Subject: Remote control car that turns into a robot

Hello,

We sell remote control toys to children from eight upward. For next year we want a low sports car, scale 1:18, that stands up as a robot when the child presses a button on the handset, and lies down again at the next press. Nobody should have to touch it. We plan 200,000 a year, made for us under contract.

As a car it may be 260 mm long, 110 mm wide and 75 mm high at most, to fit our box. As a robot it should stand at least 175 mm tall, with a head, arms and legs that read as such. The legs needn't walk, but it must drive in both forms. The change may take 2.5 s. We want at least 0.6 m/s, and it must be able to turn round inside a 450 mm circle. The robot must not fall over on a surface tilted by 10 degrees. Keep the whole toy under 420 g. It should have headlamps and sound.

It will be used indoors on wood, tiles and tables. Children will hold it while it moves, squeeze it and fold it by hand, and none of this may break it. It has to pass EN 71-1, ASTM F963 and IEC 62115.

It uses the handset (2.4 GHz) and the rechargeable cell of our other toys: lithium, 3.7 V, 500 mAh, with protection, 14.5 mm in diameter and 52.5 mm long, on a short lead with a two-pole plug. The cell is taken out for charging, behind a cover that opens only with a tool. One charge should last 24 minutes of play.

The manufacturer is a plastics moulder with its own toolroom. It has no paint line, so every colour has to be moulded in, and the toy is put together by hand with screwdrivers and small presses.

Kind regards

The designer's answer:

## What the brief fixes

The toy must drive in both forms, so the driven wheels have to stay on the floor during the change. The 10 degree tilt asks for motors and cell to stay low. The 175 mm height has to come out of a car at most 75 mm high, so long body parts must stand up. A child's hand is the worst load: the mechanism needs one place that gives way.

## Standing up without leaving the wheels

The rear half stays on the floor as a base with motors, cell and board. The underbody swings up as one leg link, 102 mm from ankle to waist. The front of the car stays nearly level as the chest, and the roof stands up behind as the back, with the head under its front end. Each door, with its fender and front wheel, becomes an arm.

| Choice | Taken | Alternative | Why it loses |
|---|---|---|---|
| Rise | rear half stays down | whole car tips onto its tail | lifts the driven wheels off the floor; needs a second drive |
| Roof's rear hinge | on a crank, rises 24 mm | fixed in the base | same links reach only 163 mm, and the chest points 35° up |
| Steering | two rear motors and a caster | steered front wheels | at 30° lock the turning centre is 133/tan 30° = 230 mm out, already beyond the circle |
| Arms | worked by the waist | a motor per arm | 36 g more at the top, and more leads through two hinges |

## One crankshaft for leg and roof

A crank on each side of the base turns 84°. Its long arm (29 mm) lifts the roof bracket. Its short arm (11 mm) pulls a rod on the leg's heel, also 11 mm from the ankle. Standing, the roof is 76° up, the chest 5° nose down and the top of the toy 198 mm high.

The moving parts weigh an estimated 110 g. The crank works hardest about half way up, where it lifts them by some 80 mm per radian: 0.11 × 9.81 × 0.08 = 0.09 N m. The arm springs bring this to an estimated 0.12 N m.

A flat 130 motor gives 1 mN m at 5,000 rpm. Worm 30:1 and spur stages 4:1 and 5:1 make 600:1. A worm that holds by itself loses more than half: at friction 0.1 it passes on 43%, and the spur stages 90% of that. This leaves 0.6 × 0.43 × 0.9 = 0.23 N m at 50°/s, so 84° takes 1.7 s. The worm's lead angle is 4.8° (0.5/6), so it holds the pose without current while friction stays above about 0.08. Grease may bring it lower, so this has to be tested while driving; if the robot sinks, the worm needs a smaller lead angle.

## Where it gives way

A face ratchet sits between the spur stages. Its spring presses with about 17 N on 45° flanks at 3 mm radius: 17 × 3.05 × 5 = 0.26 N m at the crank without friction, and about 0.45 N m with it. Forced by hand, it may hold to an estimated 0.75 N m. With the toy lying flat, the rods act only 5.4 mm from the crankshaft and pull 0.75/0.0054 = 140 N together, which sizes rods, pins and bearings.

## Arms that follow the waist

The waist turns 89° between leg and chest. A pin on the leg, 6.7 mm from that axis, pushes a slider 9.1 mm back, and two pegs on it swing the struts out by 56°. A second link, 6.4 mm beside each strut, keeps the door parallel. Two springs pull the slider forward again, with 1 N each when shut and 3 N each when open. A door pulled open by hand only stretches them.

## Driving

Each rear wheel (34 mm) has its own motor through 12:1: 417 rpm, or 0.74 m/s. At 0.01 N m per wheel they push with 2 × 0.01/0.017 = 1.2 N; a 10° slope takes 0.6 N. The front tyres hang 2.5 mm clear of the floor, because unsteered tyres would scrub in a turn. The caster roller trails its swivel by 7 mm.

## Pieces and how they are made

At 200,000 a year every plastic piece gets a steel mould. With no paint line, each colour is a separate piece.

| Pieces | Material | Process | What it asks of the shape |
|---|---|---|---|
| Body panels, base, leg, chest, gear cases, rims | ABS in four colours | injection moulding | walls mostly 1.2 to 1.6 mm, draft, slides for cross bores |
| Rods, slider, struts, links, caster, worm, motor pinions, axle gears, clutch gear, spring seat, lift bush | acetal | injection moulding | small gates off running faces |
| Step gear, worm wheel | PA6 | injection moulding | runs against acetal |
| Cranks, output gear | PA6-GF30 | injection moulding | hexagon carries the slip torque |
| Tyres | TPE | injection moulding | shallow grooves that strip out |
| Clutch pinion | zinc | die casting | drafted teeth |
| Pins, axles, 4 mm hexagon shaft | steel C10C | cold heading | knurled where tight |
| Springs | spring steel | coiling | |
| Board | FR4 | etching, reflow | all parts on top |

Motors, cell, switches, speaker, lamps, aerial wire, screws, washers, the door's brass insert and the step gears' pin are bought.

## Power and leads

The cell lies across the base, with its plug in a room above it. The board has a bridge and a resettable fuse (0.4 A hold, 0.8 A trip) for each motor; a stalled motor draws 0.9 A and trips it. At 3.2 V it draws only 0.9 × 3.2/3.7 = 0.78 A, which may not trip the fuse, and the motor could go on heating. So each bridge must report its current, and the controller must switch off a wheel motor that draws over 0.6 A for 1 s, until the next command; at rated torque it draws 0.4 A. Neither is in the design yet. Whether 1 s is short enough, and how hot the motors get with the wheels held, has to be tested. Two limit switches report the ends of the lift. Leads for speaker and lamps run in a trough on the lift cover, cross the right ankle on its axis and go up inside the leg.

## Putting it together

Both gear cases are split through their cross shafts, so gears drop in from above. The chassis takes switches, gear cases and board, then foot, tail panel, leg with armour, and chest with roof. All leads are plugged in while the board lies open. The rear body then slides in under the raised roof and is screwed from below. Doors, rear wheels and cell come last. Only the cell is meant to be changed by the user; the hinge pins are pressed in and aren't made to come out.

## Check against the brief

| Target | Verdict |
|---|---|
| 260 × 110 × 75 mm | met: 234 × 100 × 67 |
| Robot at least 175 mm | met: 198 |
| Head, arms and legs that read as such | drawn: a head, two door arms and a leg piece forked 41 mm up; yours to judge on a sample |
| Under 420 g | 365 g estimated; to be weighed |
| Change in 2.5 s | met by calculation: 1.7 s, plus 0.2 s onto the stop |
| 0.6 m/s | met by calculation: 0.74 |
| 450 mm circle | met: 378, turning about the rear axle's middle |
| 10° tilt | about 22° estimated (20 mm to the tipping edge, 50 mm high); to be tested |
| 24 minutes | allows 1.25 A on average; both wheel motors at rated torque draw 0.8 A, with sound, lamps and radio 1.07 A; to be tested |
| Drives in both forms | met: rear wheels and caster stay on the floor |
| Your 2.4 GHz handset | board and aerial are made for this band; pairing to be tested |
| Headlamps and sound | met: two 3 mm LEDs and a 20 mm speaker |
| Cell and cover | met: one captive M2 screw and a hook |
| Moulded colours, hand assembly | colours met: one per piece; assembly open: five trims are cemented, lamps glued and leads soldered, so the moulder must agree to that or the joints must change |
| Rough handling, three standards | to be tested, above all finger gaps at the rising panels |

Weak spots, of which the first two stay open and I accept the rest:
- The caster fork is only 1 mm above the floor and the head of the battery door's screw 2.7 mm, so rugs are out. Tile joints have to be tried; if the fork catches, its underside must be cut higher.
- The ratchet's slip torque depends on grease and friction and will scatter. The spread has to be measured, and the spring changed if it slips in a normal change or holds beyond 0.75 N m.
- Play of 0.1 mm in the arm pivots can turn a door by up to 0.2/6.4 rad, or 1.8°; when shut, the springs pull it against a buffer.
- The front wheels don't roll on the floor.

What I don't accept is a caught finger whose squeeze the ratchet alone limits, and which the worm then holds fast. So the controller must run the lift back whenever the motor current shows a block before the limit switch ahead is reached; so far it only gives up after 4 s. The toy can't be released until that current and the squeeze at every closing gap, right up to the stops, have been tested, and a firm grip may then stop a change.

design.py (build123d, millimetres) builds the pieces and their assembly, and ends with product, the parts list, where each made piece names the folder of its shop programs. Its other words: bodies: what moves as one, the first standing still; joins: how the copies of a body hold; joints: a tree, each at 0 in the pose drawn; stops: copies that meet at the end of a range; loops: pins that close a linkage; couples: gears, screws, belts and cables; followers: pushed along until they touch; rolls: how it runs on the floor; springs: their two ends; cables: drawn only; order: each copy with the way it comes from, and how far; show: about six seconds of the product at work; along: threaded on before the wire is fixed; yearly: how many are made in a year; spec: the ratings, loads, sizes and flows of such a product; drives: what moves each axis. Part 1 of 3:

FILE: design.py
"""Transforming remote control robot car, scale 1:18.

The toy faces -y, with the rear axle at y = 0. Base, chest, doors and roof are drawn in body coordinates, as they lie in
the closed car; the assembly at the end raises them into the robot. Pairs of numbers in a side view are (y, z).
"""
from cmath import phase
from functools import cache
from itertools import accumulate
from math import acos, asin, cos, degrees, hypot, pi, radians, sin, sqrt, tan

from build123d import *


# ---- Mouldings, screws and pins
WALL, THIN_WALL, DRAFT, GAP = 1.6, 1.2, 0.8, 0.1
SCREW_D, PILOT, SCREW_HOLE, BOSS_D, EAR = 2.2, 1.8, 2.4, 4.6, 1.5
SHORT_SCREW, SCREW, LONG_SCREW = 4.5, 6.5, 9.5
PIN_D, STOUT_PIN_D, AXLE_D = 2, 3, 2.5
TIGHT, KNURLED = 0.06, 0.02  # interference: on knurls in acetal and nylon and in plain seats; on knurls in ABS and zinc
CEMENTED, LOOSE, FREE, CLOSE = 0.04, 0.35, 0.2, 0.1  # play on the peg that locates a piece, on its other pegs, on a pivot, and on one that aims a wheel
PIN_HEAD, GUIDE_PIN_LENGTH, ELBOW_PIN, LONG_PIN, LINK_PIN, ANKLE_PIN, SHOULDER_PIN = 0.8, 6, 9, 11, 5.8, 9.5, 13
STEP_PIN, PEG_D, LEAD_IN, SEAT_DEPTH = 16, 2.2, 0.3, 1.2

# ---- Wheels
REAR_R, FRONT_R, REAR_WIDTH, FRONT_WIDTH, TYRE_DEPTH = 17, 15.5, 11, 10, 4.2
REAR_TYRE_X, FRONT_TYRE_X, HUB_X, WHEELBASE = 35.4, 35, 30, 133
FRONT_AXLE = (-WHEELBASE, FRONT_R + 2.5)  # the front tyres hang clear of the floor, so that the car pivots on its caster
SPOKES, DISH, TREAD_BLOCKS, STRETCH = 5, 2.6, 30, 0.35
CASTER_Y, TRAIL, ROLLER_R, FORK_X, FORK_TOP, SWIVEL_Z, STEM_TOP, CUP_TOP = -107, 7, 4.2, 4.7, 9.2, 9.6, 15.5, 17.65

# ---- Lift linkage, as it lies in the car
ANKLE, WAIST, NECK = (-73, 44), (-170.5, 15), (-126.5, 35)
CRANK, ROOF_PIN = (-46, 26), (-17.5, 31)
LIFT, HEEL_R, HEEL_ANGLE, HEEL_EYE = 84, 11, 51, 3.5  # crank and heel are equally long and swing equally far
CRANK_X, CRANK_T, CRANK_HUB, CRANK_EYE, ROD_X, ROD_T, ANKLE_X = 21, 3, 5, 3.8, 24.3, 2.4, 31.6
LANDED = 0.03  # play left at each stop of the lift

# ---- Arms
SHOULDER, DOOR_PIN, GUIDE_SHIFT = (28.6, -153), (29, -107), (6.4, -3.6)  # (x, y)
ARM_SWING, PEG_X, SLIDER_PEG_D, LOST_MOTION = 56, 20, 3, 0.3  # the cam pin runs on a little after the doors have shut
SLIDER_Z, SLIDER_T, GUIDE_Z, GUIDE_T, STRUT_Z, ELBOW_T, SHOULDER_T, HUB_Z = 26.7, 2, 27, 1.8, 29.2, 2.6, 3.4, 26
ELBOW_TOP, SHOULDER_TOP, GUIDE_TOP = STRUT_Z + ELBOW_T + GAP, STRUT_Z + SHOULDER_T + GAP, GUIDE_Z + GUIDE_T + GAP
BED_X, RAIL_X, RAIL_END, WING_END = (5.2, 8.2), (10.5, 12.8), -136.6, -149.6  # what carries the slider, and its rear edge
SLIDER_BAR = 11  # the slider's cross bar bears arms that are forced shut, until the clutch slips
ARM_SPRING_X, ARM_SPRING_Z, ARM_SPRING_Y, HOOK = 15.5, 24.5, -172.2, 1.6

# ---- Gearing
MODULE, SHIFT, BACKLASH = 0.5, 0.25, 0.1
PINION_Z, STEP_WHEEL_Z, STEP_PINION_Z, AXLE_GEAR_Z = 10, 36, 12, 40
WORM_D, WORM_LENGTH, WORM_HUB, WORM_WHEEL_Z, CLUTCH_GEAR_Z, OUTPUT_Z = 6, 8, 2.2, 30, 40, 50
STEP_Y = MODULE * (STEP_PINION_Z + AXLE_GEAR_Z) / 2
MOTOR_Y, MOTOR_X = STEP_Y + MODULE * (PINION_Z + STEP_WHEEL_Z) / 2, 8.5
CLUTCH_Y = CRANK[0] - MODULE * (PINION_Z + OUTPUT_Z) / 2
WORM_Y, WORM_X = CLUTCH_Y - MODULE * (PINION_Z + CLUTCH_GEAR_Z) / 2, -2.5
WORM_Z, LIFT_MOTOR_Y = CRANK[1] - (WORM_D + MODULE * WORM_WHEEL_Z) / 2, -65.2
HEX, JOURNAL_D, COLLAR_D, FLANGE, STEP_GEAR_X = 4, 6.6, 8.4, 2.2, 6.1
SPRING_X, CLUTCH_X, CLUTCH_LIFT = -4, 9.2, 1.2  # the clutch gear has this much room to back off its ratchet

# ---- Base; places are (x, y)
FLOOR_Z, FLOOR_TOP, RIM_Z, CHASSIS_X, SILL_Z = 5.5, 6.8, 15.5, 33, 13
BAY_Y, BAY_WIDTH, BAY_X, BAY_TOP, CELL_D, CELL_LENGTH = -21.8, 15.4, 30, 22, 14.5, 52.5  # takes a protected 14500 cell
CELL_END, ATTIC_X, ATTIC_TOP = CELL_LENGTH + 0.6 - BAY_X, 12.6, 27.6  # a room over the cell takes its plug and the slack of the lead
CELL_PLUG, CELL_PLUG_SIZE, LEAD_WINDOW = (0, BAY_Y + 3.6, BAY_TOP - GAP), (13, 7.4, 5.6), (6.4, BAY_Y - 4.2)
DOOR_SCREW, FOOT_TOWER, FOOT_SCREW = (-33.5, BAY_Y), (23, -79.3), (29, -66)
INSERT_D, INSERT_LENGTH, INSERT_Z, KEEPER_D = 3, 4, FLOOR_Z + 0.6, 4.4
DOOR_BOSS_R, DOOR_HOOK_WIDTH, DOOR_PAD_Z = 3.6, 12, BAY_TOP - CELL_D - 0.3
BODY_TOWER, SILL_SCREW, TAIL_SCREW = (28.5, -8), (40.5, -63), (19, 40.9)
FOOT_TOWER_Z, BODY_TOWER_Z = 18, 38
WHEEL_CASE_SCREWS = [(22, 8), (-22, 8), (13, -6.5), (-13, -6.5)]
LIFT_CASE_SCREWS = [(-12, -72), (17.5, -72.5), (3, -33.6)]
LIFT_CASE_PEGS = [(15, CRANK[0]), (-9, CRANK[0])]
BOARD_X, BOARD_Y, BOARD_Z, BOARD_T, BOARD_CORNER = 19.5, (-30, 22), 32.5, 1.6, 2
BOARD_SCREWS = [(15.5, -22), (-15.5, -22), (14, 8), (-14, 8)]
SOCKETS = {"cell": (15.4, -6.2, 90), "switch": (15.4, -14.8, 90), "left motor": (13, 17.6, 0), "right motor": (-13, 17.6, 0), "lift motor": (-7.4, -26.3, 180),
           "speaker": (0, -26.3, 180), "lamps": (7.4, -26.3, 180), "upper": (-15.2, -14.8, 270), "lower": (-15.2, -7.4, 270)}  # (x, y, angle)
SOCKET_PITCH = {name: 2.5 if name in ("cell", "switch") else 2 for name in SOCKETS}  # JST XH, 3 A, for the supply and PH, 2 A, for the rest
ANTENNA, AERIAL_D, AERIAL_HOLE = (-15.6, 1), 0.8, 1.1
SWITCH, SWITCH_Z, SWITCH_PITCH, SWITCH_TRAVEL, SWITCH_LEAD_X = (28, -42), 11.5, 15, 3, 29.2
LIMITS = {"upper": (-22.6, -52.9, 6.95), "lower": (-22.6, -36, 16.3)}
LIMIT_SIZE, PLUNGER_UP, LIMIT_PRESSED = (3.4, 7, 5.5), 2, 0.8
TAIL_Y, TAIL_Z = 40.2, 13.5
WING_X = 38.4
WING_PEGS, TRIM_PEGS = [(0, 29), (WING_X, 23), (-WING_X, 23)], [(24, 20), (-24, 20)]

# ---- Leg, chest and roof
SPEAKER_AT, SPEAKER_D, COVER_Z, COVER_SCREWS = 65.5, 20, 2, (52, 79)  # along the leg
LOOM_X, LAMP_LEAD_X, TROUGH_Z = 17.8, 15, 37.8
ARMOUR_PEGS = [(0, 44), (8, 84), (-8, 84)]
SPLITTER_Z, HOOD_SCREW, HOOD_SCREW_Z, LAMP, LAMP_Z = 11.7, (27, -162.4), 20, (37.6, -161.4), 20
WELL_X, WELL_WALL = 10.3, 3.1
BRACKET_Z, BRACKET_SCREW, NECK_SCREW = 48, (17, -45), 7
ROOF_PEG_Y, ROOF_PEG_D, ROOF_PEGS, HATCH_PEGS = -57.5, 7, [(8, -87), (-8, -87)], [(3, -152.6), (-3, -152.6)]

ADD, CUT, KEEP = Mode.ADD, Mode.SUBTRACT, Mode.INTERSECT
SIDES = (1, -1)


# ======================================================================== Linkage
def polar(centre, radius, angle):
    return centre[0] + radius * cos(radians(angle)), centre[1] + radius * sin(radians(angle))


def bearing(a, b):
    return degrees(phase(complex(*b) - complex(*a)))


def span(a, b):
    return hypot(b[0] - a[0], b[1] - a[1])


def swung(point, centre, angle):
    return polar(centre, span(centre, point), bearing(centre, point) + angle)


HEEL, CRANK_PIN = polar(ANKLE, HEEL_R, HEEL_ANGLE), polar(CRANK, HEEL_R, HEEL_ANGLE + 180 - LIFT)
ROD_LENGTH, LEG_LENGTH, LEG_ANGLE = span(HEEL, CRANK_PIN), span(ANKLE, WAIST), bearing(ANKLE, WAIST)
WAIST_UP, HEEL_UP = swung(WAIST, ANKLE, -LIFT), swung(HEEL, ANKLE, -LIFT)
ROOF_PIN_UP, CRANK_PIN_UP = swung(ROOF_PIN, CRANK, LIFT), swung(CRANK_PIN, CRANK, LIFT)
CHEST_LINK, ROOF_LINK, DIAGONAL = span(WAIST, NECK), span(ROOF_PIN, NECK), span(WAIST_UP, ROOF_PIN_UP)
NECK_UP = polar(WAIST_UP, CHEST_LINK, bearing(WAIST_UP, ROOF_PIN_UP)
                + degrees(acos((CHEST_LINK ** 2 + DIAGONAL ** 2 - ROOF_LINK ** 2) / (2 * CHEST_LINK * DIAGONAL))))
CHEST_PITCH = bearing(WAIST_UP, NECK_UP) - bearing(WAIST, NECK)
ROOF_RISE = bearing(NECK, ROOF_PIN) - bearing(NECK_UP, ROOF_PIN_UP)
WAIST_SWING = LIFT + CHEST_PITCH
PEG_LEVER = SHOULDER[0] - PEG_X
STROKE = 2 * PEG_LEVER * tan(radians(ARM_SWING / 2))
PEG = (PEG_X, SHOULDER[1] - STROKE / 2)
CAM_PIN, STROKE_POINT = [polar(WAIST, travel / 2 / sin(radians(WAIST_SWING / 2)), 90 + WAIST_SWING / 2) for travel in (STROKE + LOST_MOTION, STROKE)]
GUIDE_PIVOT, GUIDE_PIN = [(x + GUIDE_SHIFT[0], y + GUIDE_SHIFT[1]) for x, y in (SHOULDER, DOOR_PIN)]
DOOR_PIN_OUT = swung(DOOR_PIN, SHOULDER, -ARM_SWING)
LEG_HEEL, LEG_CAM, LEG_STROKE_POINT = [polar((0, 0), span(ANKLE, p), bearing(ANKLE, p) - LEG_ANGLE) for p in (HEEL, CAM_PIN, STROKE_POINT)]


# ======================================================================== Features
def point(on, u, v, w):
    """A point (u, v) of a sketch, at w along the axis that the sketch is drawn on."""
    return {"z": Vector(u, v, w), "x": Vector(w, u, v), "y": Vector(u, w, v)}[on]


def put(solid, mode=ADD, both=False):
    """Adds a feature to the piece being built, or cuts it; both: on the other side too."""
    add([solid, solid.mirror(Plane.YZ)] if both else solid, mode=mode)


def whole(half):
    """A symmetric outline from its right half."""
    return [*half, *((-p[0], *p[1:]) for p in half[::-1] if p[0])]


def inset(outline, by):
    corners = [complex(*p) for p in outline]
    hand = 1j if sum((a.conjugate() * b).imag for a, b in zip(corners, corners[1:] + corners[:1])) > 0 else -1j
    moved = []
    for a, b, c in zip(corners[-1:] + corners, corners, corners[1:] + corners[:1]):
        m, n = hand * (b - a) / abs(b - a), hand * (c - b) / abs(c - b)
        moved.append(b + by * (m + n) / (1 + (m * n.conjugate()).real))
    return [(p.real, p.imag) for p in moved]


def drawn_out(face, way, draft):
    return Solid.extrude_taper(face if face.normal_at().dot(way) > 0 else -face, way, draft) if draft else Solid.extrude(face, way)


def prism(outline, root, tip, on="z", draft=DRAFT, r=0):
    """An outline at root, extruded to tip with draft; r rounds its corners."""
    foot = [point(on, *p, root) for p in outline]
    if r:
        face = Face(Wire.make_polygon(foot))
        return drawn_out(face.fillet_2d(r, face.vertices()), point(on, 0, 0, tip - root), draft)
    top = [point(on, *p, tip) for p in inset(outline, abs(tip - root) * tan(radians(draft)))]
    rings = [foot, top, *([foot[k - 1], foot[k], top[k], top[k - 1]] for k in range(len(foot)))]
    return Solid(Shell([Face(Wire.make_polygon(ring)) for ring in rings]))


def read_off(table, at):
    """The value between the rows (place, value) of a table."""
    (u0, v0), (u1, v1) = next((pair for pair in zip(table, table[1:]) if at <= pair[1][0]), table[-2:])
    return v0 + (v1 - v0) * (at - u0) / (u1 - u0)


def rectangle(u0, u1, v0, v1):
    return [(u0, v0), (u1, v0), (u1, v1), (u0, v1)]


def around(at, wide, long):
    return rectangle(at[0] - wide / 2, at[0] + wide / 2, at[1] - long / 2, at[1] + long / 2)


def pad(outline, root, tip, mode=ADD, on="z", both=False, draft=DRAFT, r=0):
    put(prism(outline, root, tip, on, draft, r), mode, both)


def block(u0, u1, v0, v1, root, tip, mode=ADD, **how):
    pad(rectangle(u0, u1, v0, v1), root, tip, mode, **how)


def cone(at, d, root, tip, on="z", draft=DRAFT):
    plane, high = Plane(point(on, *at, root), z_dir=point(on, 0, 0, tip - root)), abs(tip - root)
    return Solid.make_cone(d / 2, d / 2 - high * tan(radians(draft)), high, plane) if draft else Solid.make_cylinder(d / 2, high, plane)


def boss(at, d, root, tip, mode=ADD, on="z", both=False, draft=DRAFT):
    put(cone(at, d, root, tip, on, draft), mode, both)


def hole(at, d, start, end, on="z", both=False):
    boss(at, d, start, end, CUT, on, both, 0)


def pilot(at, mouth, floor, on="z", both=False):
    """A cored hole for a tapping screw."""
    boss(at, PILOT, mouth, floor, CUT, on, both, 0.6)


def peg_holes(places, start, end):
    """The first peg locates a trim; the others have room for the scatter of shrinkage."""
    for k, at in enumerate(places):
        hole(at, PEG_D + (LOOSE if k else CEMENTED), start, end)


def locating(at, d, floor, mouth, slot=0):
    """A seat with a lead-in for a peg or boss of this size; with slot it is longer across the car, and only clocks the piece."""
    r = (d + CEMENTED) / 2
    put(strap((at[0] - slot, at[1]), r, (at[0] + slot, at[1]), r, floor, mouth, draft=-4) if slot else cone(at, 2 * r, floor, mouth, draft=-4), CUT)


def screw_boss(at, root, tip, deep, on="z", both=False):
    boss(at, BOSS_D + 2 * abs(tip - root) * tan(radians(DRAFT)), root, tip, on=on, both=both)
    pilot(at, tip, tip + (deep if root > tip else -deep), on, both)


def faceted(corners):
    return ConvexPolyhedron(corners, mode=Mode.PRIVATE).solid()


def facets(corners, mode=ADD, both=False):
    put(faceted(corners), mode, both)


def flared(corners, by, slope=0.25, wall=0):
    """A relief with these corners on top, which spreads downward (by < 0), or a dent with them as its floor (by > 0); with wall, its backing."""
    return faceted([(x + a * (wall + abs(dz) * slope), y + b * (wall + abs(dz) * slope), z + dz - wall)
                    for x, y, z in corners for dz in (0, by) for a, b in ((1, 0), (0, 1), (-1, 0), (0, -1))])


def relief(corners, deep=3, slope=0.25, both=True):
    put(flared(corners, -deep, slope), ADD, both)


def cored(corners, wall=WALL):
    """The corners of the room under a faceted cap."""
    middle = [(min(p[k] for p in corners) + max(p[k] for p in corners)) / 2 for k in (0, 1)]
    return [(*(p[k] - max(-wall, min(wall, p[k] - middle[k])) for k in (0, 1)), p[2] - wall) for p in corners]


def strap(a, ra, b, rb, w0, w1, on="z", draft=0):
    """Two round eyes and the web between them, from w0 to w1."""
    heading = bearing(a, b)
    flank = 90 - degrees(asin((ra - rb) / span(a, b)))
    (p, q, r), (s, t, u) = [[point(on, *polar(c, radius, heading + turn), w0) for turn in turns]
                            for c, radius, turns in ((a, ra, (flank, 180, -flank)), (b, rb, (-flank, 0, flank)))]
    outline = Wire([Edge.make_three_point_arc(p, q, r), Edge.make_line(r, s), Edge.make_three_point_arc(s, t, u), Edge.make_line(u, p)])
    return drawn_out(Face(outline), point(on, 0, 0, w1 - w0), draft)


def lug(a, ra, b, rb, x0, x1, root, tip):
    """An upright strap from x0 to x1, which thins from the height root to tip."""
    return strap(a, ra, b, rb, x0 - 1, x1 + 1, "x") & prism(rectangle(x0, x1, -300, 300), root, tip)


def walled(side, x0, x1, root, tip):
    """A side view, from x0 to x1, with draft from the height root to tip."""
    return prism(side, x0 - 1, x1 + 1, "x", 0) & prism(rectangle(x0, x1, -300, 300), root, tip)


def turned(profile, at=(0, 0), on="z"):
    """A body of revolution from points (radius, place along the axis, and a fillet if any)."""
    corners = [point(on, at[0] + r, at[1], w) for r, w, *_ in profile]
    section = Face(Wire.make_polygon(corners))
    for corner, (_, _, *rounding) in zip(corners, profile):
        for r in rounding:
            section = section.fillet_2d(r, [section.vertices().sort_by_distance(corner)[0]])
    return Solid.revolve(section, 360, Axis(point(on, *at, 0), point(on, 0, 0, 1)))


def deeper(grid, by):
    """A net of points (rows along the car, each from side to side) moved into the material."""
    moved = []
    for i, row in enumerate(grid):
        moved.append([])
        for j, p in enumerate(row):
            along = grid[min(i + 1, len(grid) - 1)][j] - grid[max(i - 1, 0)][j]
            normals = [along.cross(row[k + 1] - row[k]).normalized() for k in (j - 1, j) if 0 <= k < len(row) - 1]
            step = (normals[0] + normals[-1]) * (by / (1 + normals[0].dot(normals[-1])))
            moved[-1].append((p + step, along))
    return moved


def net(rows, on="z"):
    """Rows (y, half section) as a net of points; on "x" a row is one side's whole section, (z, x) from the top down."""
    if on == "x":
        return [[Vector(x, y, z) for z, x in section] for y, section in rows]
    return [[Vector(x, y, z) for x, z in whole(section[::-1])[::-1]] for y, section in rows]


def sections(rows, by, on="z"):
    """The rows, moved into the material within their own planes."""
    return [[p - along * ((p.Y - y) / along.Y) for p, along in row] for (y, _), row in zip(rows, deeper(net(rows, on), by))]


def rings(rows, by):
    """The rows' sections; those of a room (by > 0) run out at the bottom."""
    return [[r[0] + (r[0] - r[1]).normalized() * 2, *r[1:-1], r[-1] + (r[-1] - r[-2]).normalized() * 2] if by > 0 else r for r in sections(rows, by)]


def skin(rows, by=0, ruled=False):
    """The solid under a creased, lofted surface; by > 0 gives the room inside a wall that thick."""
    return Solid.make_loft([Wire.make_polygon(ring) for ring in rings(rows, by)], ruled)


def paces(lines):
    """Spline parameters that suit several lines of points alike."""
    return [0, *accumulate(sum((line[k + 1] - line[k]).length for line in lines) / len(lines) for k in range(len(lines[0]) - 1))]


def dome(rows, by=0):
    """Like skin, but smooth on either side of a crease down the middle."""
    halves = [(ring[:len(ring) // 2 + 1], ring[:len(ring) // 2 - 1:-1]) for ring in rings(rows, by)]
    steps = paces([one for one, _ in halves])
    return Solid.make_loft([Wire([Edge.make_spline(one, parameters=steps), Edge.make_spline(other, parameters=steps), Edge.make_line(other[0], one[0])])
                            for one, other in halves])


def sheet(rows, outer, inner, on="z"):
    """The wall between two depths under a lofted surface."""
    return Solid.make_loft([Wire.make_polygon(a + b[::-1]) for a, b in zip(sections(rows, outer, on), sections(rows, inner, on))])


def panel(creases, wall):
    """A symmetric wall spanned between crease lines, which are given from the middle outward, each from front to back."""
    grid = [[Vector(*p) for p in whole(row[::-1])[::-1]] for row in zip(*creases)]
    ring = [*zip(*grid), *list(zip(*([p for p, _ in row] for row in deeper(grid, wall))))[::-1]]
    steps = paces(list(zip(*grid)))
    curves = [Edge.make_spline(list(line), parameters=steps) for line in ring]
    faces = [Face.make_surface_from_curves(curves[k - 1], curves[k]) for k in range(len(ring))]
    faces += [Face.make_surface_from_curves(Edge.make_line(ring[k][end], ring[k + 1][end]), Edge.make_line(ring[-1 - k][end], ring[-2 - k][end]))
              for end in (0, -1) for k in range(len(ring) // 2 - 1)]
    return Solid(Shell(faces))


def teeth(count, shift, z0, z1, tooth_at=90, draft=0):
    """An involute spur gear, 20 degrees, with a tooth's middle at the angle tooth_at."""
    pitch = MODULE * count / 2
    base, tip, root = pitch * cos(radians(20)), pitch + MODULE * (1 + shift), pitch - MODULE * (1.25 - shift)

    def half_angle(r):
        roll = acos(min(base / r, 1))
        thick = MODULE * (pi / 2 + 2 * shift * tan(radians(20))) - BACKLASH / 2
        return degrees(thick / 2 / pitch + tan(radians(20)) - radians(20) - tan(roll) + roll)
    radii, edges = (root, (max(root, base) + pitch) / 2 + 0.1 * MODULE, tip), []
    flanks = [[Vector(*polar((0, 0), r, tooth_at + 360 * k / count + way * half_angle(r)), z0) for r in radii[::-way]]
              for k in range(count) for way in (-1, 1)]
    for before, flank in zip(flanks[-1:] + flanks, flanks):
        edges += [Edge.make_line(before[-1], flank[0]), Edge.make_three_point_arc(*flank)]
    return drawn_out(Face(Wire(edges)), Vector(0, 0, z1 - z0), draft)


def pinion_teeth(count, z0, z1):
    put(teeth(count, SHIFT, z0, z1))


def wheel_teeth(count, z0, z1):
    put(teeth(count, -SHIFT, z0, z1, 90 + 180 / count))


def hexagon(across_flats):
    return [polar((0, 0), across_flats / sqrt(3), 60 * k) for k in range(6)]


def hexagon_socket(across_flats, *mouths):
    """A hexagon hole between two heights, with a lead-in at each."""
    pad(hexagon(across_flats), *mouths, CUT, draft=0)
    for z, way in zip(mouths, SIDES):
        pad(hexagon(across_flats), z + way * LEAD_IN, z - way * GAP, CUT, draft=-35)


def tub(x0, x1, y0, y1, deep, front, back, split, way, wall=0):
    """One room of a split gear case, with its far corners chamfered; with wall, the case round it."""
    deep, lean = deep + wall, tan(radians(DRAFT))
    x0, x1, y0, y1 = x0 - wall, x1 + wall, y0 - wall, y1 + wall
    front, back = front + 0.6 * wall, back + 0.6 * wall
    side = [(y0, 0), (y0 + lean * (deep - front), deep - front), (y0 + front, deep),
            (y1 - back, deep), (y1 - lean * (deep - back), deep - back), (y1, 0)]
    return faceted([(x, y, split + way * d) for y, d in side for x in (x0 + lean * d, x1 - lean * d)])


# ======================================================================== Base
def tower(at, top, rim=0):
    """A hollow tower of the chassis, through which a screw reaches a boss high above the floor; it rises by rim round that boss."""
    taper = 2 * (top - FLOOR_Z) * tan(radians(DRAFT))
    boss(at, 7.3 + taper, FLOOR_Z, top + rim, both=True)
    boss(at, 4.8 + taper, FLOOR_Z, top - EAR, CUT, both=True)
    hole(at, SCREW_HOLE, FLOOR_Z, top, both=True)


@cache
def make_chassis():
    bay = around((0, BAY_Y), 2 * BAY_X, BAY_WIDTH)
    with BuildPart() as chassis:
        block(-CHASSIS_X, CHASSIS_X, -86, 38, RIM_Z, FLOOR_Z, r=2.5)
        block(WALL - CHASSIS_X, CHASSIS_X - WALL, -84.4, 45, 16, FLOOR_TOP, CUT)
        block(-40, 40, -3.8, 46, 16, FLOOR_TOP, CUT)
        block(-29.3, 29.3, -90, -80, 16, FLOOR_TOP, CUT)
        block(-29.1, 29.1, -90, -83.6, 7, 5, CUT)
        block(-13.8, 13.8, -85.3, -83, FLOOR_Z, FLOOR_TOP)
        block(-13.6, 13.6, -85.1, -83.7, FLOOR_TOP, 12.6)
        # behind the axle the floor narrows and ramps up to two tabs for the tail panel
        pad(whole([(0, 32.4), (23, 32.4), (23, 22), (CHASSIS_X + 1, 12), (CHASSIS_X + 1, 46), (0, 46)]), 8, 5, CUT)
        put(walled([(31.8, FLOOR_Z), (32.6, FLOOR_Z), (38.6, TAIL_Z - 1.3), (38.7, TAIL_Z), (37.8, TAIL_Z), (31.8, FLOOR_TOP)], -22.8, 22.8, FLOOR_Z, 14))
        block(TAIL_SCREW[0] - 2.8, TAIL_SCREW[0] + 2.8, 38.2, 43.6, TAIL_Z - 1.3, TAIL_Z, both=True)
        block(-8.6, 8.6, -9, 21, 7, 5, CUT)  # the wheel gears hang through the floor
        # battery bay, with its attic, a window for the board's lead, a stop for the cell and a ledge for the door's hook
        pad(around((0, BAY_Y), 2 * (BAY_X + 1.9), BAY_WIDTH + 2 * THIN_WALL), FLOOR_Z + 0.5, BAY_TOP + THIN_WALL)
        pad(around((0, BAY_Y), 2 * (ATTIC_X + THIN_WALL), BAY_WIDTH + 2 * THIN_WALL), FLOOR_Z + 0.5, ATTIC_TOP + THIN_WALL)
        pad(bay, FLOOR_Z, BAY_TOP, CUT)
        pad(around((0, BAY_Y), 2 * ATTIC_X, BAY_WIDTH), FLOOR_Z, ATTIC_TOP, CUT)
        pad(around(LEAD_WINDOW, CELL_PLUG_SIZE[1] + 0.2, CELL_PLUG_SIZE[2] + 0.2), ATTIC_TOP - 1, ATTIC_TOP + 2, CUT, draft=-DRAFT)
        pad(around((CELL_END + 1, BAY_Y + 2), 1.4, BAY_WIDTH - 3), BAY_TOP + 0.5, BAY_TOP - 4.4)
        pad(around((BAY_X - 1.5, BAY_Y), 3.4, 9), FLOOR_TOP, BAY_TOP + 2, CUT, draft=-DRAFT)
        pad(around((BAY_X - 0.75, BAY_Y), 2.5, 8), FLOOR_Z, FLOOR_TOP)
        block(DOOR_SCREW[0] - DOOR_BOSS_R, -BAY_X - 1, BAY_Y - DOOR_BOSS_R, BAY_Y + DOOR_BOSS_R, RIM_Z, FLOOR_Z, r=1.5)
        block(-25.4, -19.8, -32, -30.2, FLOOR_TOP, 18.8)
        hole(DOOR_SCREW, KEEPER_D + 0.6, FLOOR_Z, INSERT_Z)
        hole(DOOR_SCREW, INSERT_D, FLOOR_Z, RIM_Z - WALL)
        for way in SIDES:  # posts that hold the switch's leads clear of the crank
            pad(around((SWITCH_LEAD_X + way * 1.8, -28.6), 1.3, 3), BAY_TOP + 1, BAY_TOP + 3.6)
        pad(around((CHASSIS_X - 1, CRANK_PIN_UP[0]), 4, 6), RIM_Z + GAP, RIM_Z - 1.4, CUT, both=True)  # way in for the rod's pin
        # ears under the sills, towers and screw holes for foot, rear body and tail
        facets([(x, SILL_SCREW[1] + way * half, z) for x, half in ((32, 4.4), (43, 2.6)) for way in SIDES for z in (RIM_Z - EAR, RIM_Z)], both=True)
        tower(FOOT_TOWER, FOOT_TOWER_Z, SEAT_DEPTH)
        tower(FOOT_SCREW, RIM_Z + GAP)
        tower(BODY_TOWER, BODY_TOWER_Z)
        # seats that locate the foot and the lift case, which carry the linkage's pivots
        for side, peg, slot in zip(SIDES, LIFT_CASE_PEGS, (0, FREE)):
            locating((side * FOOT_TOWER[0], FOOT_TOWER[1]), BOSS_D, FOOT_TOWER_Z, FOOT_TOWER_Z + 2, slot)
            locating(peg, PEG_D, FLOOR_Z, FLOOR_TOP, slot)
        for at in (SILL_SCREW, TAIL_SCREW):
            hole(at, SCREW_HOLE, FLOOR_TOP + 4, RIM_Z, both=True)
        # bosses for both gearboxes, the board and the main switch
        for places, top in ((WHEEL_CASE_SCREWS, REAR_R - FLANGE), (LIFT_CASE_SCREWS, CRANK[1] - FLANGE), (BOARD_SCREWS, BOARD_Z)):
            for at in places:
                on_bay = abs(at[1] - BAY_Y) < BAY_WIDTH / 2
                screw_boss(at, BAY_TOP + 1 if on_bay else FLOOR_TOP, top, 5.8)
                boss(at, 2.9, BAY_TOP if on_bay else FLOOR_Z, top - 7, CUT)
        pad(around((LIFT_CASE_SCREWS[2][0], -31), 2.4, 2), FLOOR_TOP, BAY_TOP)
        for way in SIDES:
            screw_boss((SWITCH[0], SWITCH[1] + way * SWITCH_PITCH / 2), FLOOR_TOP, SWITCH_Z, 4.7)
        pad(around(SWITCH, 3.6, 3.4 + SWITCH_TRAVEL), 7, 5, CUT)
        # the cranks land on these ribs when the car is shut
        slope = bearing(CRANK, ROOF_PIN) + degrees(asin((CRANK_HUB - CRANK_EYE) / span(CRANK, ROOF_PIN)))
        front, back = [polar(polar(CRANK, CRANK_HUB + LANDED, slope - 90), along, slope) for along in (18, 22)]
        put(walled([(front[0] - GAP, BAY_TOP + 1), front, back, (back[0] + GAP, BAY_TOP + 1)], 21.6, 23.2, BAY_TOP, 28), both=True)
        # sockets for the limit switches
        for x, y, z in LIMITS.values():
            seat = around((x, y), LIMIT_SIZE[0] - TIGHT, LIMIT_SIZE[1] - TIGHT)
            pad(inset(seat, -1.3), FLOOR_TOP, z + 2.8)
            pad(seat, z + 3, z, CUT, draft=0)
            if z > FLOOR_TOP + 2:
                pad(around((x, y), 2.4, 5), z + 0.1, FLOOR_TOP, CUT)
    return chassis.part


@cache
def make_battery_door():
    """Screw and hook lie on its centre line; a pad that reaches into the bay stiffens it and carries the cell."""
    with BuildPart() as door:
        block(0.2 - CHASSIS_X, BAY_X - 4.2, BAY_Y - 9.2, BAY_Y + 9.2, FLOOR_Z, FLOOR_Z - THIN_WALL, r=1.5)
        put(strap(DOOR_SCREW, 3.2, (DOOR_SCREW[0] + 6, BAY_Y), 7, FLOOR_Z - THIN_WALL, FLOOR_Z))
        hole(DOOR_SCREW, SCREW_HOLE, 0, FLOOR_Z)
        block(2.2 - BAY_X, BAY_X - 4.3, BAY_Y - BAY_WIDTH / 2 + 0.3, BAY_Y + BAY_WIDTH / 2 - 0.3, FLOOR_Z, DOOR_PAD_Z)
        hook = [(BAY_X - 6, FLOOR_Z - 0.5), (BAY_X - 4.2, FLOOR_Z - 0.5), (BAY_X - 2.6, FLOOR_TOP + GAP), (BAY_X - 0.6, FLOOR_TOP + GAP),
                (BAY_X - 0.6, FLOOR_TOP + 1.2), (BAY_X - 3.4, FLOOR_TOP + 1.2), (BAY_X - 6, FLOOR_Z + 0.2)]
        pad(hook, BAY_Y - DOOR_HOOK_WIDTH / 2, BAY_Y + DOOR_HOOK_WIDTH / 2, on="y", draft=0)
    return door.part


SOLE, FOOT_BACK, BRACKET_UNDER = 5.2, -70.6, 13.2
INSTEP = [(-89.4, SOLE), (-85.2, 25.6), (-84.4, 27.2), (-83.4, 27.4), (-83, 28.8), (-81.8, 29), (-81.2, 30.6), (-77, 32), (FOOT_BACK, 32), (FOOT_BACK + 0.4, SOLE)]
INSTEP_ROOM = [(-88, 4), (-84.2, 13.5), (-83.6, 25.2), (-80, 29.2), (-76, 30.5), (-60, 30.5), (-60, 4)]
BARREL_RIBS = [(-92.5, 19.6), (-92.1, 21), (-91.6, 22.4), (-91, 23.8), (-90.3, 25.2), (-89.4, 26.6), (-87.8, 29.6), (-85.2, 32.6), (-81.6, 35.4), (-78.4, 37)]
BARREL_ROOM = [(-91.2, 12), (-90.9, 19.6), (-88, 26), (-84.2, 31.6), (-78, 36), (-60, 36), (-60, 12)]
TOE = [(14.5, -84.4, SOLE), (28.3, -84.4, SOLE), (28.2, -103, SOLE), (26.3, -113, SOLE), (24, -115.4, SOLE), (19.4, -115.4, SOLE), (17.2, -112.6, SOLE), (14.8, -100, SOLE),
       (28.1, -84.6, 11.6), (27.9, -102.6, 9.4), (17.5, -112.3, 8.8), (26, -112.7, 8.8), (14.8, -84.6, 11.6), (15.1, -99.8, 9.6),
       (16.4, -84.7, 14), (25.8, -84.7, 14), (17, -99, 13.4), (25.6, -99, 13.4), (19, -112.6, 10.6), (24.6, -112.6, 10.6)]
ANKLE_BLOCK = [(x + lean * (z - 28) * 0.04, y, z) for x, lean in ((14.4, 1), (26.8, -1)) for y, z in ((-80, 28), (-76.6, 37.8), (-71, 37.8), (-70.8, 28))]
POST, POST_X = [(-69.4, RIM_Z + GAP), (-70, 24), (-80, 46.6), (-79, 49.4), (-73.6, 50.4), (-68.6, 47), (-62.6, 28), (-62.4, RIM_Z + GAP)], (28.6, 32.6)
GUARD = [(-70, 44), (-69, 53), (-58.6, 54), (-59.6, 49), (-62.7, 28), (-68, 28)]


HOOP, HOOP_X = [(-93.6, 15), (-89.6, 29.4), (-76.4, 38.4)], 8.9


def hoop():
    """The two studded hoops beside the barrel."""
    corners = [(HOOP_X - 2.5, y, z) for y, z in (*HOOP, (-76.2, 15))]
    arc = Edge.make_three_point_arc(*corners[:3])
    side = Face(Wire([arc, Edge.make_line(*corners[2:]), Edge.make_line(corners[3], corners[0])]))
    put(Solid.extrude(side, (5, 0, 0)) & prism(rectangle(HOOP_X - 1.5, HOOP_X + 1.5, -100, -70), 15, 40), both=True)
    for stud in arc.positions([0.3 + 0.12 * k for k in range(5)]):
        boss((HOOP_X, stud.Y + 0.3), 1.6, stud.Z - 3.4, stud.Z + 0.6, both=True, draft=2)
    put(strap((HOOP_X, -79.8), 1.9, (HOOP_X, -76.6), 2.6, 30, 40.2, draft=2), both=True)


@cache
def make_foot():
    stairs = [p for a, b in zip(BARREL_RIBS, BARREL_RIBS[1:]) for p in (a, (0.85 * a[0] + 0.15 * b[0], 0.2 * a[1] + 0.8 * b[1]))]
    with BuildPart() as foot:
        put(walled(INSTEP, -28.6, 28.6, SOLE, 33))
        put(walled([(-92.7, 15), *stairs, BARREL_RIBS[-1], (-76, 37), (-76, 15)], -8.6, 8.6, 15, 40))
        hoop()
        facets(TOE, both=True)
        facets(ANKLE_BLOCK, both=True)
        block(-15, 15, -78.6, -70.9, 30, 39.5)
        relief([(28.4, -83.4, 24), (31, -83.4, 24), (28.4, -81, 26.6), (31, -81, 26.6)], 8.3, 0.09)  # cheeks
        # caster bracket, with its pockets; the armour lands on the cup when the car is shut
        pad(whole([(5, CASTER_Y - 2.2), (14.1, -92), (14.1, -85)]), BRACKET_UNDER, CUP_TOP - 0.4)
        boss((0, CASTER_Y), 11.4, 12, CUP_TOP)
        boss((0, CASTER_Y), 8.4, 12, SWIVEL_Z)
        boss((0, CASTER_Y), 8, CUP_TOP + GAP, STEM_TOP - GAP, CUT)
        hole((0, CASTER_Y), PIN_D + CLOSE, 9, 17)
        pad([(0.7, -100.4), (5.2, -103), (10.6, -94.2), (0.7, -94.2)], CUP_TOP, BRACKET_UNDER + WALL, CUT, both=True)
        # hollow underneath
        put(walled(INSTEP_ROOM, -27, 27, 4, 33), CUT)
        put(walled(BARREL_ROOM, -8.4, 8.4, 12, 40), CUT)
        block(-14.4, 14.4, -92, -80, 4, BRACKET_UNDER, CUT)
        facets(cored(TOE) + [(x, -83, z) for x in (16.4, 26.4) for z in (3.6, 11)], CUT, both=True)
        facets(cored(ANKLE_BLOCK, 1.4) + [(x, -68, z) for x in (16.4, 25) for z in (26.6, 36.4)], CUT, both=True)
        block(-14.2, 14.2, -77.2, -66, 28, 38.2, CUT)
        block(-30, 30, -83.9, -60, 4, FLOOR_TOP, CUT)
        block(20, 30, -71, -60, 4, RIM_Z + GAP, CUT, both=True)
        # the plate between the ankles, in two steps, with its scalloped notch
        block(-12.6, 12.6, -72, -66.5, 38.2, 39.5)
        block(-12.5, 12.5, -68, -52.4, 38.8, 40.6)
        for at, d in (((0, -77.8), 6), *((polar((0, -77.8), 2.9, 20 + 35 * k), 2) for k in range(5))):
            boss(at, d, 39.6, 39.15, CUT)
        # half-round lamps on the instep, pads on the toes, badges on the ankles
        put(strap((20.6, 22), 6.4, (20.6, 30), 6.7, -90, -80, "y") & prism([(-85.5, 12), (-85.2, 23.2), (-84.6, 24.4), (-84.5, 27), (-90, 27), (-90, 12)], 10, 30, "x", 0), CUT, both=True)
        put(strap((20.6, 22), 7.3, (20.6, 30), 7.5, -90, -80, "y") & prism([(-87.5, 12), (-84.9, 24.8), (-84.8, 27), (-90, 27), (-90, 12)], 10, 30, "x", 0), CUT, both=True)
        facets([(20.6 + way * half, y, z) for y, z, half in ((-84.4, 25.8, 4.5), (-85.5, 24.6, 4.6), (-85.8, 15, 4.8), (-84.9, 15, 4.8)) for way in SIDES], both=True)
        for y0, y1, z0, z1, half in ((-96.6, -91, 14.2, 14.5, 3.6), (-104, -99, 13.1, 14.1, 3.2), (-111, -106.4, 11.7, 12.7, 2.4), (-114.4, -113.4, 8.6, 10.6, 1.8)):
            relief([(21.6 + way * half, y, z) for y, z in ((y0, z0), (y1, z1)) for way in SIDES], 1.2, 0.4)
        relief([(18.4, -77.6, 36), (22.8, -77.6, 36), (20.6, -78.8, 32.6), (18.4, -77.1, 36), (22.8, -77.1, 36)], 2.2, 0.05)
        relief([(19.6, -78.2, 35.4), (21.6, -78.2, 35.4), (20.6, -78.8, 33.8), (20.6, -77.6, 35.4)], 1.2, 0.05)
        for x in (17.8, 23.4):
            boss((x, -75), 1.3, 37.9, 37.45, CUT, both=True, draft=10)
        # ankle posts, and bosses for four screws from below
        facets([(x + lean * (z - RIM_Z) * 0.011, y, z) for x, lean in zip(POST_X, SIDES) for y, z in POST], both=True)
        facets([(x + lean * abs(z - 30) * 0.011, y, z) for x, lean in zip((28.9, 30.6), SIDES) for y, z in GUARD], both=True)
        pad([(26.9, -71.5), (28.4, -71.5), (28.4, -69.3), (29.4, -69.3), (29.4, -66.6), (26.9, -66.6)], RIM_Z + GAP, 27, both=True)  # web
        hole(ANKLE, STOUT_PIN_D + CLOSE, 28, 34, "x", both=True)
        hole(ANKLE, STOUT_PIN_D + 2, ANKLE_X - GAP, 34, "x", both=True)
        boss(FOOT_SCREW, BOSS_D + 0.2, RIM_Z + GAP, 23, both=True)
        pilot(FOOT_SCREW, RIM_Z + GAP, 21.8, both=True)
        put(cone(FOOT_TOWER, BOSS_D, FOOT_TOWER_Z, 31, draft=-DRAFT) & walled(inset(INSTEP, 0.3), 19, 27, SOLE, 33), both=True)
        pilot(FOOT_TOWER, FOOT_TOWER_Z, 27, both=True)
        # the heel lands on this bracket when the robot stands, well before rod and heel come into line
        stop = HEEL_UP[1] - HEEL_EYE - LANDED
        put(walled([(-78.8, 29), (-71, 29), (HEEL_UP[0] + 1.1, stop - 2.4), (HEEL_UP[0] + 1.2, stop), (-70.8, stop), (-70.9, 37), (-76, 37), (-77, stop)], 20.5, ROD_X - 0.4, 37, 28), both=True)
    return foot.part


@cache
def make_caster_fork():
    """The swivel pin stands on the z axis; the roller trails behind it."""
    pin_tip = STEM_TOP - LONG_PIN
    with BuildPart() as fork:
        put(lug((0.6, 3.8), 2.8, (TRAIL, ROLLER_R), 2.7, 2.3, FORK_X + GAP, FORK_TOP, 0), both=True)
        put(walled([(-2.6, FORK_TOP), (TRAIL - 1, FORK_TOP), (TRAIL + 2.7, ROLLER_R), (-2.2, 3.8)], 2.3, FORK_X + GAP, FORK_TOP, 0), both=True)
        block(-3, 3, -2.3, 2.2, FORK_TOP, pin_tip - 0.9)
        boss((0, 0), 3.4, FORK_TOP, SWIVEL_Z)  # a small thrust collar, so that it swivels lightly
        hole((0, 0), PIN_D - TIGHT, pin_tip, SWIVEL_Z)
        hole((TRAIL, ROLLER_R), PIN_D - TIGHT, -6, 6, "x")
    return fork.part


@cache
def make_caster_roller():
    with BuildPart() as roller:
        with BuildSketch(Plane.XZ):
            with BuildLine():
                Polyline((ROLLER_R - 0.7, 1.8), (2.4, 1.8), (2.2, 2.15), (1.1, 2.15), (1.1, -2.15), (2.2, -2.15), (2.4, -1.8), (ROLLER_R - 0.7, -1.8))
                ThreePointArc((ROLLER_R - 0.7, -1.8), (ROLLER_R, 0), (ROLLER_R - 0.7, 1.8))
            make_face()
        revolve(axis=Axis.Z)
    return roller.part


def rim(radius, width, bore, hub_from):
    """Five twin spokes, each forked, dished toward the hub. The tyre's inner side lies at z = 0."""
    seat, face = radius - TYRE_DEPTH, width - 0.5
    knee = (0.52 * seat, 0.85)
    with BuildPart() as wheel:
        with BuildPart(mode=Mode.PRIVATE) as spoke:
            for end in ((0, knee[1]), polar((0, 0), seat - 0.7, 27), polar((0, 0), seat - 0.7, 2)):
                with BuildSketch(Plane.XY.offset(face - DISH - 2.6)), Locations((Vector(knee) + Vector(end)) / 2):
                    SlotCenterToCenter(span(knee, end), 1.15, rotation=bearing(knee, end))
                extrude(amount=DISH + 2.6, taper=0.6)
            mirror(about=Plane.XZ)
        with PolarLocations(0, SPOKES):
            add(spoke.part)
        put(turned([(0, face - DISH), (2.2, face - DISH), (knee[0], face - 0.7), (seat, face), (seat, face - 2.2), (knee[0], face - 2.9), (0, face - DISH - 2.6)]), KEEP)
        put(turned([(seat - 0.15, 0.2), (seat, face - 1), (seat + 1, face - 1), (seat + 0.9, face + 0.2), (seat - 0.3, face + 0.2),
                    (seat - 1.1, face - 0.8), (seat - 1.5, face - 2), (seat - 1.35, 0.2)]))
        boss((0, 0), 5.2, face - DISH - 1.6, face - DISH + 0.3)
        boss((0, 0), 5.2, face - DISH - 1.6, hub_from)
        hole((0, 0), bore - KNURLED, hub_from, face - DISH - 0.8)
        boss((0, 0), bore + 0.2, hub_from, 2, CUT)
    return wheel.part


def tyre(radius, width):
    seat, face = radius - TYRE_DEPTH, width - 0.5
    with BuildPart() as rubber:
        with BuildSketch(Plane.XZ):
            with BuildLine():
                Polyline((radius - 1.4, width), (seat + 1.2, width), (seat + 1.1, face - 1), (seat - STRETCH, face - 1), (seat - STRETCH - 0.15, 0.2), (seat, 0), (radius - 1.4, 0))
                RadiusArc((radius - 1.4, 0), (radius - 0.15, 1.3), -1.4)
                ThreePointArc((radius - 0.15, 1.3), (radius, width / 2), (radius - 0.15, width - 1.3))
                RadiusArc((radius - 0.15, width - 1.3), (radius - 1.4, width), -1.4)
            make_face()
            with Locations(*((radius + 0.25, width * share) for share in (0.35, 0.65))):
                Circle(0.5, mode=CUT)
        revolve(axis=Axis.Z)
        with Locations((0, 0, 0), (0, 0, width)), PolarLocations(radius + 0.3, TREAD_BLOCKS):
            Box(2, 1, 4.6, mode=CUT)
    return rubber.part


@cache
def make_rear_rim():
    return rim(REAR_R, REAR_WIDTH, AXLE_D, -1.5)


@cache
def make_front_rim():
    return rim(FRONT_R, FRONT_WIDTH, PIN_D, 1.2)


@cache
def make_rear_tyre():
    return tyre(REAR_R, REAR_WIDTH)


@cache
def make_front_tyre():
    return tyre(FRONT_R, FRONT_WIDTH)


# ======================================================================== Wheel drive
@cache
def make_wheel_case():
    """The lower half, split at z = 0 through all shafts."""
    rooms = [(-6.8, 6.8, -11, STEP_Y + 10, 11, 5, 5), (-6.7, 6.7, STEP_Y + 2, MOTOR_Y + 4.2, 4, 1, 1),
             *((*sorted((way * (MOTOR_X - GAP), way * (MOTOR_X + 25.2))), MOTOR_Y - 10.15, MOTOR_Y + 10.15, 7.55, 3.4, 3.4) for way in SIDES)]
    with BuildPart() as case:
        for room in rooms:
            put(tub(*room, 0, -1, THIN_WALL + GAP))
        block(-33.6, 33.6, -3, 3, 0, -2.9)
        block(17.5, 26.5, 2, MOTOR_Y - 10.5, 0, -FLANGE, both=True)
        block(7.5, 16.5, -10, -2, 0, -FLANGE, both=True, r=1)
        for room in rooms:
            put(tub(*room, 0, -1), CUT)
        hole((0, 0), AXLE_D + FREE, -35, 35, "x")
        hole((0, 0), AXLE_D + 0.9, 11, 29.5, "x", both=True)
        hole((STEP_Y, 0), PIN_D + GAP, -8.2, 8.2, "x")
        hole((MOTOR_Y, 0), 6 + GAP, -9, 9, "x")
        block(MOTOR_X + 24, 38, MOTOR_Y - 5.3, MOTOR_Y + 5.3, 0, -10, CUT, both=True)
        for at in WHEEL_CASE_SCREWS:
            hole(at, SCREW_HOLE, -4, 1)
        boss((25, 11.4), 1.8, 0, 1.4)
        hole((-25, 11.4), 1.9, -FLANGE, 0)
    return case.part

@cache
def make_wheel_cover():
    """The same half turned over, with walls that shut the wheel houses."""
    with BuildPart() as cover:
        add(make_wheel_case().rotate(Axis.Y, 180))
        put(walled([(-22, 0), (-21, 23), (14, 23), (22, 8), (17.4, 8), (13.7, 4.3), (13.6, 0)], 33.2, 34.9, 0, 24), both=True)
        hole((0, 0), AXLE_D + FREE, -36, 36, "x")
        hole((0, 0), 6, 33.6, 36, "x", both=True)
    return cover.part


@cache
def make_pinion():
    with BuildPart() as gear:
        pinion_teeth(PINION_Z, 3.6, 6.3)
        hole((0, 0), PIN_D - TIGHT, 0, 8)
    return gear.part


@cache
def make_step_gear():
    with BuildPart() as gear:
        pinion_teeth(STEP_PINION_Z, 0.15, 3.9)
        wheel_teeth(STEP_WHEEL_Z, 3.9, STEP_GEAR_X)
        hole((0, 0), PIN_D + FREE, 0, 8)
    return gear.part


@cache
def make_axle_gear():
    with BuildPart() as gear:
        wheel_teeth(AXLE_GEAR_Z, 0.8, 3.4)
        boss((0, 0), 5.4, 3.4, 6.6)
        hole((0, 0), AXLE_D - TIGHT, 0, 8)
    return gear.part


# ======================================================================== Lift drive
def lift_case(way, depths):
    """A half of the lift gearbox, split through its three cross shafts; way is 1 for the upper half."""
    split, dowels = CRANK[1], ((-9, -69.3), (9, -33.6))
    plans = [(WORM_X - 4.3, WORM_X + 4.3, WORM_Y - 8.5, -60), (WORM_X - 4.2, 12.8, WORM_Y - 3.8, -50),
             (WORM_X - 10.4, 19.2, LIFT_MOTOR_Y - 0.4, LIFT_MOTOR_Y + 27.7), (14, 19.3, CRANK[0] - 13.5, CRANK[0] + 13.4)]
    rooms = [(*plan, *depth, split, way) for plan, depth in zip(plans, depths)]
    with BuildPart() as case:
        for room in rooms:
            put(tub(*room, THIN_WALL))
        for x0, x1, y0, y1 in ((-15.2, -7, -76.2, -67.5), (13, 20.4, -76.2, -67.5), (-0.5, 13.5, -37, -31)):
            block(x0, x1, y0, y1, split, split + way * FLANGE)
        for room in rooms:
            put(tub(*room), CUT)
        hole((WORM_Y, split), PIN_D + FREE, -9.6, 14.6, "x")  # the shaft's end takes the thrust
        hole((CLUTCH_Y, split), PIN_D + FREE, -15, 21, "x")
        hole(CRANK, JOURNAL_D + FREE, -15, 21, "x")
        hole((WORM_X - 5, split), 3, -39, -35, "y")  # way out for the motor's leads
        for at in LIFT_CASE_SCREWS:
            hole(at, SCREW_HOLE, split - 4, split + 4)
        if way > 0:
            block(WORM_X - 5, WORM_X + 5, -54.2, -52.8, split + 11, WORM_Z + 7.5)  # holds the motor down
            for at in dowels:
                boss(at, 1.8, split, split - 1.4)
            # a trough keeps the leads to the leg out of crank and heel
            block(WORM_X - 11.76, WORM_X - 10.6, -63, -40, TROUGH_Z, split + JOURNAL_D / 2 + 0.4)
            block(0.6 - CRANK_X, WORM_X - 10.6, -63, -40, TROUGH_Z - THIN_WALL, TROUGH_Z)
            for x in (-LOOM_X - 2, 2 - LOOM_X):
                pad(around((x, -51.5), THIN_WALL - GAP, 22.8), TROUGH_Z, TROUGH_Z + 2.8)
        else:
            block(WORM_X - 10.4, WORM_X + 11.4, LIFT_MOTOR_Y + 25.1, LIFT_MOTOR_Y + 28.4, 7.5, WORM_Z - 1)  # cradle for the end bell
            hole((WORM_X, WORM_Z), 10 + GAP, LIFT_MOTOR_Y + 24, LIFT_MOTOR_Y + 27.4, "y")
            block(WORM_X + 10.1, WORM_X + 11.4, LIFT_MOTOR_Y - 0.6, LIFT_MOTOR_Y + 25.5, 7.5, WORM_Z - 1)
            for at in dowels:
                hole(at, 1.9, split - FLANGE, split)
            for at in LIFT_CASE_PEGS:
                boss(at, PEG_D, FLOOR_TOP + GAP, FLOOR_Z + GAP, draft=0)
    return case.part


@cache
def make_lift_case():
    return lift_case(-1, [(15.2, 3, 1), (11, 6, 1), (18, 0.4, 0.4), (13.4, 1, 6)])


@cache
def make_lift_cover():
    return lift_case(1, [(8.4, 4.6, 1), (10.7, 9.2, 1), (10.8, 4, 2), (13.4, 6, 6)])


@cache
def make_worm():
    """Single start, right-handed."""
    lead, tip, root = pi * MODULE, WORM_D / 2 + MODULE, WORM_D / 2 - 1.25 * MODULE
    halves = [(r, lead / 4 + BACKLASH / 4 + (r - WORM_D / 2) * tan(radians(20))) for r in (root, tip + 0.1)]
    groove = Face(Wire.make_polygon([(r, 0, way * half) for way in SIDES for r, half in halves[::way]]))
    one_turn = Solid.sweep(groove, Wire([Edge.make_helix(lead, lead, WORM_D / 2)]), is_frenet=True)
    with BuildPart() as worm:
        Cylinder(tip, WORM_LENGTH, rotation=(0, 0, 45))
        chamfer(worm.edges().filter_by(GeomType.CIRCLE), 0.9)
        for k in range(-4, 4):
            put(one_turn.translate((0, 0, k * lead)), CUT)
        boss((0, 0), 4.4, 0.5 - WORM_LENGTH / 2, -WORM_LENGTH / 2 - WORM_HUB, draft=0)
        hole((0, 0), PIN_D - TIGHT, -WORM_LENGTH, WORM_LENGTH)
    return worm.part


@cache
def make_worm_wheel():
    with BuildPart() as gear:
        put(teeth(WORM_WHEEL_Z, 0, WORM_X - 1.5, WORM_X + 1.5, 0))
        boss((0, 0), 4.4, WORM_X - 1, WORM_X - 4)
        boss((0, 0), 6.9, WORM_X + 1, CLUTCH_X - CLUTCH_LIFT)
        pinion_teeth(PINION_Z, CLUTCH_X - CLUTCH_LIFT, 12.15)
        hole((0, 0), PIN_D - TIGHT, -8, 13)
    return gear.part


RATCHET_Z, RATCHET_TEETH, RATCHET_D, RATCHET_DEPTH = CLUTCH_X + 2.8, 6, 8.2, 0.6


def ratchet(mode, inner, outer, play):
    """The clutch's face teeth between two radii; their 45 degree flanks ride over each other under too much torque."""
    tip = 0.25 + play / 2
    section = whole([(tip, RATCHET_Z - RATCHET_DEPTH - play), (tip + RATCHET_DEPTH + play + GAP, RATCHET_Z + GAP)])
    for k in range(RATCHET_TEETH):
        put(prism(section, inner, outer, "x", 0).rotate(Axis.Z, 360 * k / RATCHET_TEETH), mode)


@cache
def make_clutch_gear():
    with BuildPart() as gear:
        wheel_teeth(CLUTCH_GEAR_Z, CLUTCH_X, RATCHET_Z)
        ratchet(CUT, 1.9, 4.4, 0.04)  # the pockets are longer than the teeth at both ends
        hole((0, 0), PIN_D + FREE, 0, 14)
    return gear.part


@cache
def make_clutch_pinion():
    with BuildPart() as gear:
        boss((0, 0), RATCHET_D, RATCHET_Z, 13.8)
        ratchet(ADD, 2.3, 3.8, 0)
        put(teeth(PINION_Z, SHIFT, 13.8, 18.95, draft=0.55))
        hole((0, 0), PIN_D - KNURLED, 10, 20)
    return gear.part


@cache
def make_spring_seat():
    with BuildPart() as seat:
        boss((0, 0), 5.2, SPRING_X, WORM_X - 10.15)
        boss((0, 0), 3.65, SPRING_X, SPRING_X + 2)
        hole((0, 0), PIN_D - TIGHT, -14, 0)
    return seat.part


def coil(outer, wire, length):
    with BuildPart() as spring:
        boss((0, 0), outer, 0, length, draft=0)
        hole((0, 0), outer - 2 * wire, 0, length)
    return spring.part


CLUTCH_SPRING = (5.2, 0.7, CLUTCH_X - SPRING_X)  # outside, wire, fitted length


@cache
def make_clutch_spring():
    return coil(*CLUTCH_SPRING)


@cache
def make_output_gear():
    with BuildPart() as gear:
        wheel_teeth(OUTPUT_Z, 14.6, 18.4)
        put(turned([(4.6, 18.4), (4.7, 16.6), (9.7, 16.6), (9.8, 18.4)]), CUT)
        boss((0, 0), COLLAR_D, 15, 14.3)
        boss((0, 0), COLLAR_D, 18, 19)
        boss((0, 0), JOURNAL_D, 19, CRANK_X - GAP, draft=0)
        hexagon_socket(HEX + 0.03, 14.3, CRANK_X - GAP)
    return gear.part


@cache
def make_lift_bush():
    with BuildPart() as bush:
        boss((0, 0), COLLAR_D, WORM_X - 11.8, GAP - CRANK_X)
        boss((0, 0), JOURNAL_D, WORM_X - 11.8, WORM_X - 9.6, draft=0)
        hexagon_socket(HEX + 0.03, GAP - CRANK_X, WORM_X - 9.6)
    return bush.part


@cache
def make_lift_shaft():
    """Both ends are knurled under the cranks, whose grip holds the shaft lengthwise"""
    with BuildPart() as shaft:
        pad(hexagon(HEX), -CRANK_X - CRANK_T, CRANK_X + CRANK_T, draft=0)
    return shaft.part


@cache
def make_crank():
    """Drawn as it stands in the robot, in the gears' coordinates: -x is up and y is backward."""
    long_arm, short_arm = [(CRANK[1] - z, y - CRANK[0]) for y, z in (ROOF_PIN_UP, CRANK_PIN_UP)]
    with BuildPart() as crank:
        for arm in (long_arm, short_arm):
            put(strap((0, 0), CRANK_HUB, arm, CRANK_EYE, 0, CRANK_T))
            hole(arm, STOUT_PIN_D - KNURLED, 0, CRANK_T)
        hexagon_socket(HEX - KNURLED, 0, CRANK_T)
    return crank.part


@cache
def make_lift_rod():
    with BuildPart() as rod:
        with BuildSketch():
            SlotCenterToCenter(ROD_LENGTH - FREE, 6.4, rotation=90)
            with GridLocations(0, ROD_LENGTH - FREE, 1, 2):
                Circle((STOUT_PIN_D + FREE) / 2, mode=CUT)
        extrude(amount=ROD_T)
    return rod.part


# ======================================================================== Rear body
CABIN = [(-76, [(0, 64), (22, 62.4), (30, 58.6), (35, 46), (39, 39.6), (40.2, 9)]),
         (-50, [(0, 63.6), (22, 62), (30.4, 58.4), (35, 46), (39, 40.4), (40.2, 9)]),
         (-27, [(0, 60), (21, 58.6), (28.6, 56), (33.6, 48.5), (37.6, 42), (38.8, 9)]),
         (-5, [(0, 56.6), (16, 55.4), (23, 53.6), (27.4, 49.4), (31, 43), (32.4, 9)]),
         (12, [(0, 54.2), (10, 53.4), (15.4, 52), (18.6, 49.4), (22, 43), (24, 9)]),
         (26, [(0, 52), (4, 51.6), (7, 50.8), (9.6, 48.6), (13, 42), (15, 9)])]
FENDER = [(-66, [(0, 35), (30, 35), (39, 36), (43, 35), (45.8, 30), (46.2, 21), (46.8, 9)]),
          (-36, [(0, 43), (30, 43), (38, 43.6), (43, 44.2), (46, 38), (46.4, 24), (47, 9)]),
          (-18, [(0, 47), (28, 47), (35, 47.6), (41.5, 48.6), (46.4, 41), (46.9, 26), (47.4, 9)]),
          (2, [(0, 49.4), (24, 49.4), (32, 50.8), (40.5, 51.4), (46.2, 42), (46.8, 28), (47.4, 9)]),
          (22, [(0, 49.6), (22, 49.6), (32, 51), (39.6, 50.8), (44, 42.5), (44.9, 30), (45.6, 9)]),
          (50, [(0, 46.4), (20, 46.4), (29, 47), (34, 46), (38, 40), (39, 30), (39.8, 9)])]
JAMB = [(-71, 5), (-68.6, 22), (-52, 44.5), (-45, 70), (21.4, 70), (23, 5)]
INTAKE_LIP = [(-63, 5), (-58.5, 21), (-37.5, 44), (-27, 70), (60, 70), (60, 5)]
INTAKE = [(-56, 5), (-52, 21), (-36.4, 44), (-26, 70), (60, 70), (60, 5)]
TAIL = whole([(0, 54.6), (32, 52.6), (70, 36), (70, -110)])
LOWER_EDGE = [(-90, 0), (60, 0), (60, 35), (39.4, 34.4), (33, 17), (10, 16.5), (0, SILL_Z), (-90, SILL_Z)]
SILL_FRONT, SILL_LEAN = -73.6, 0.28
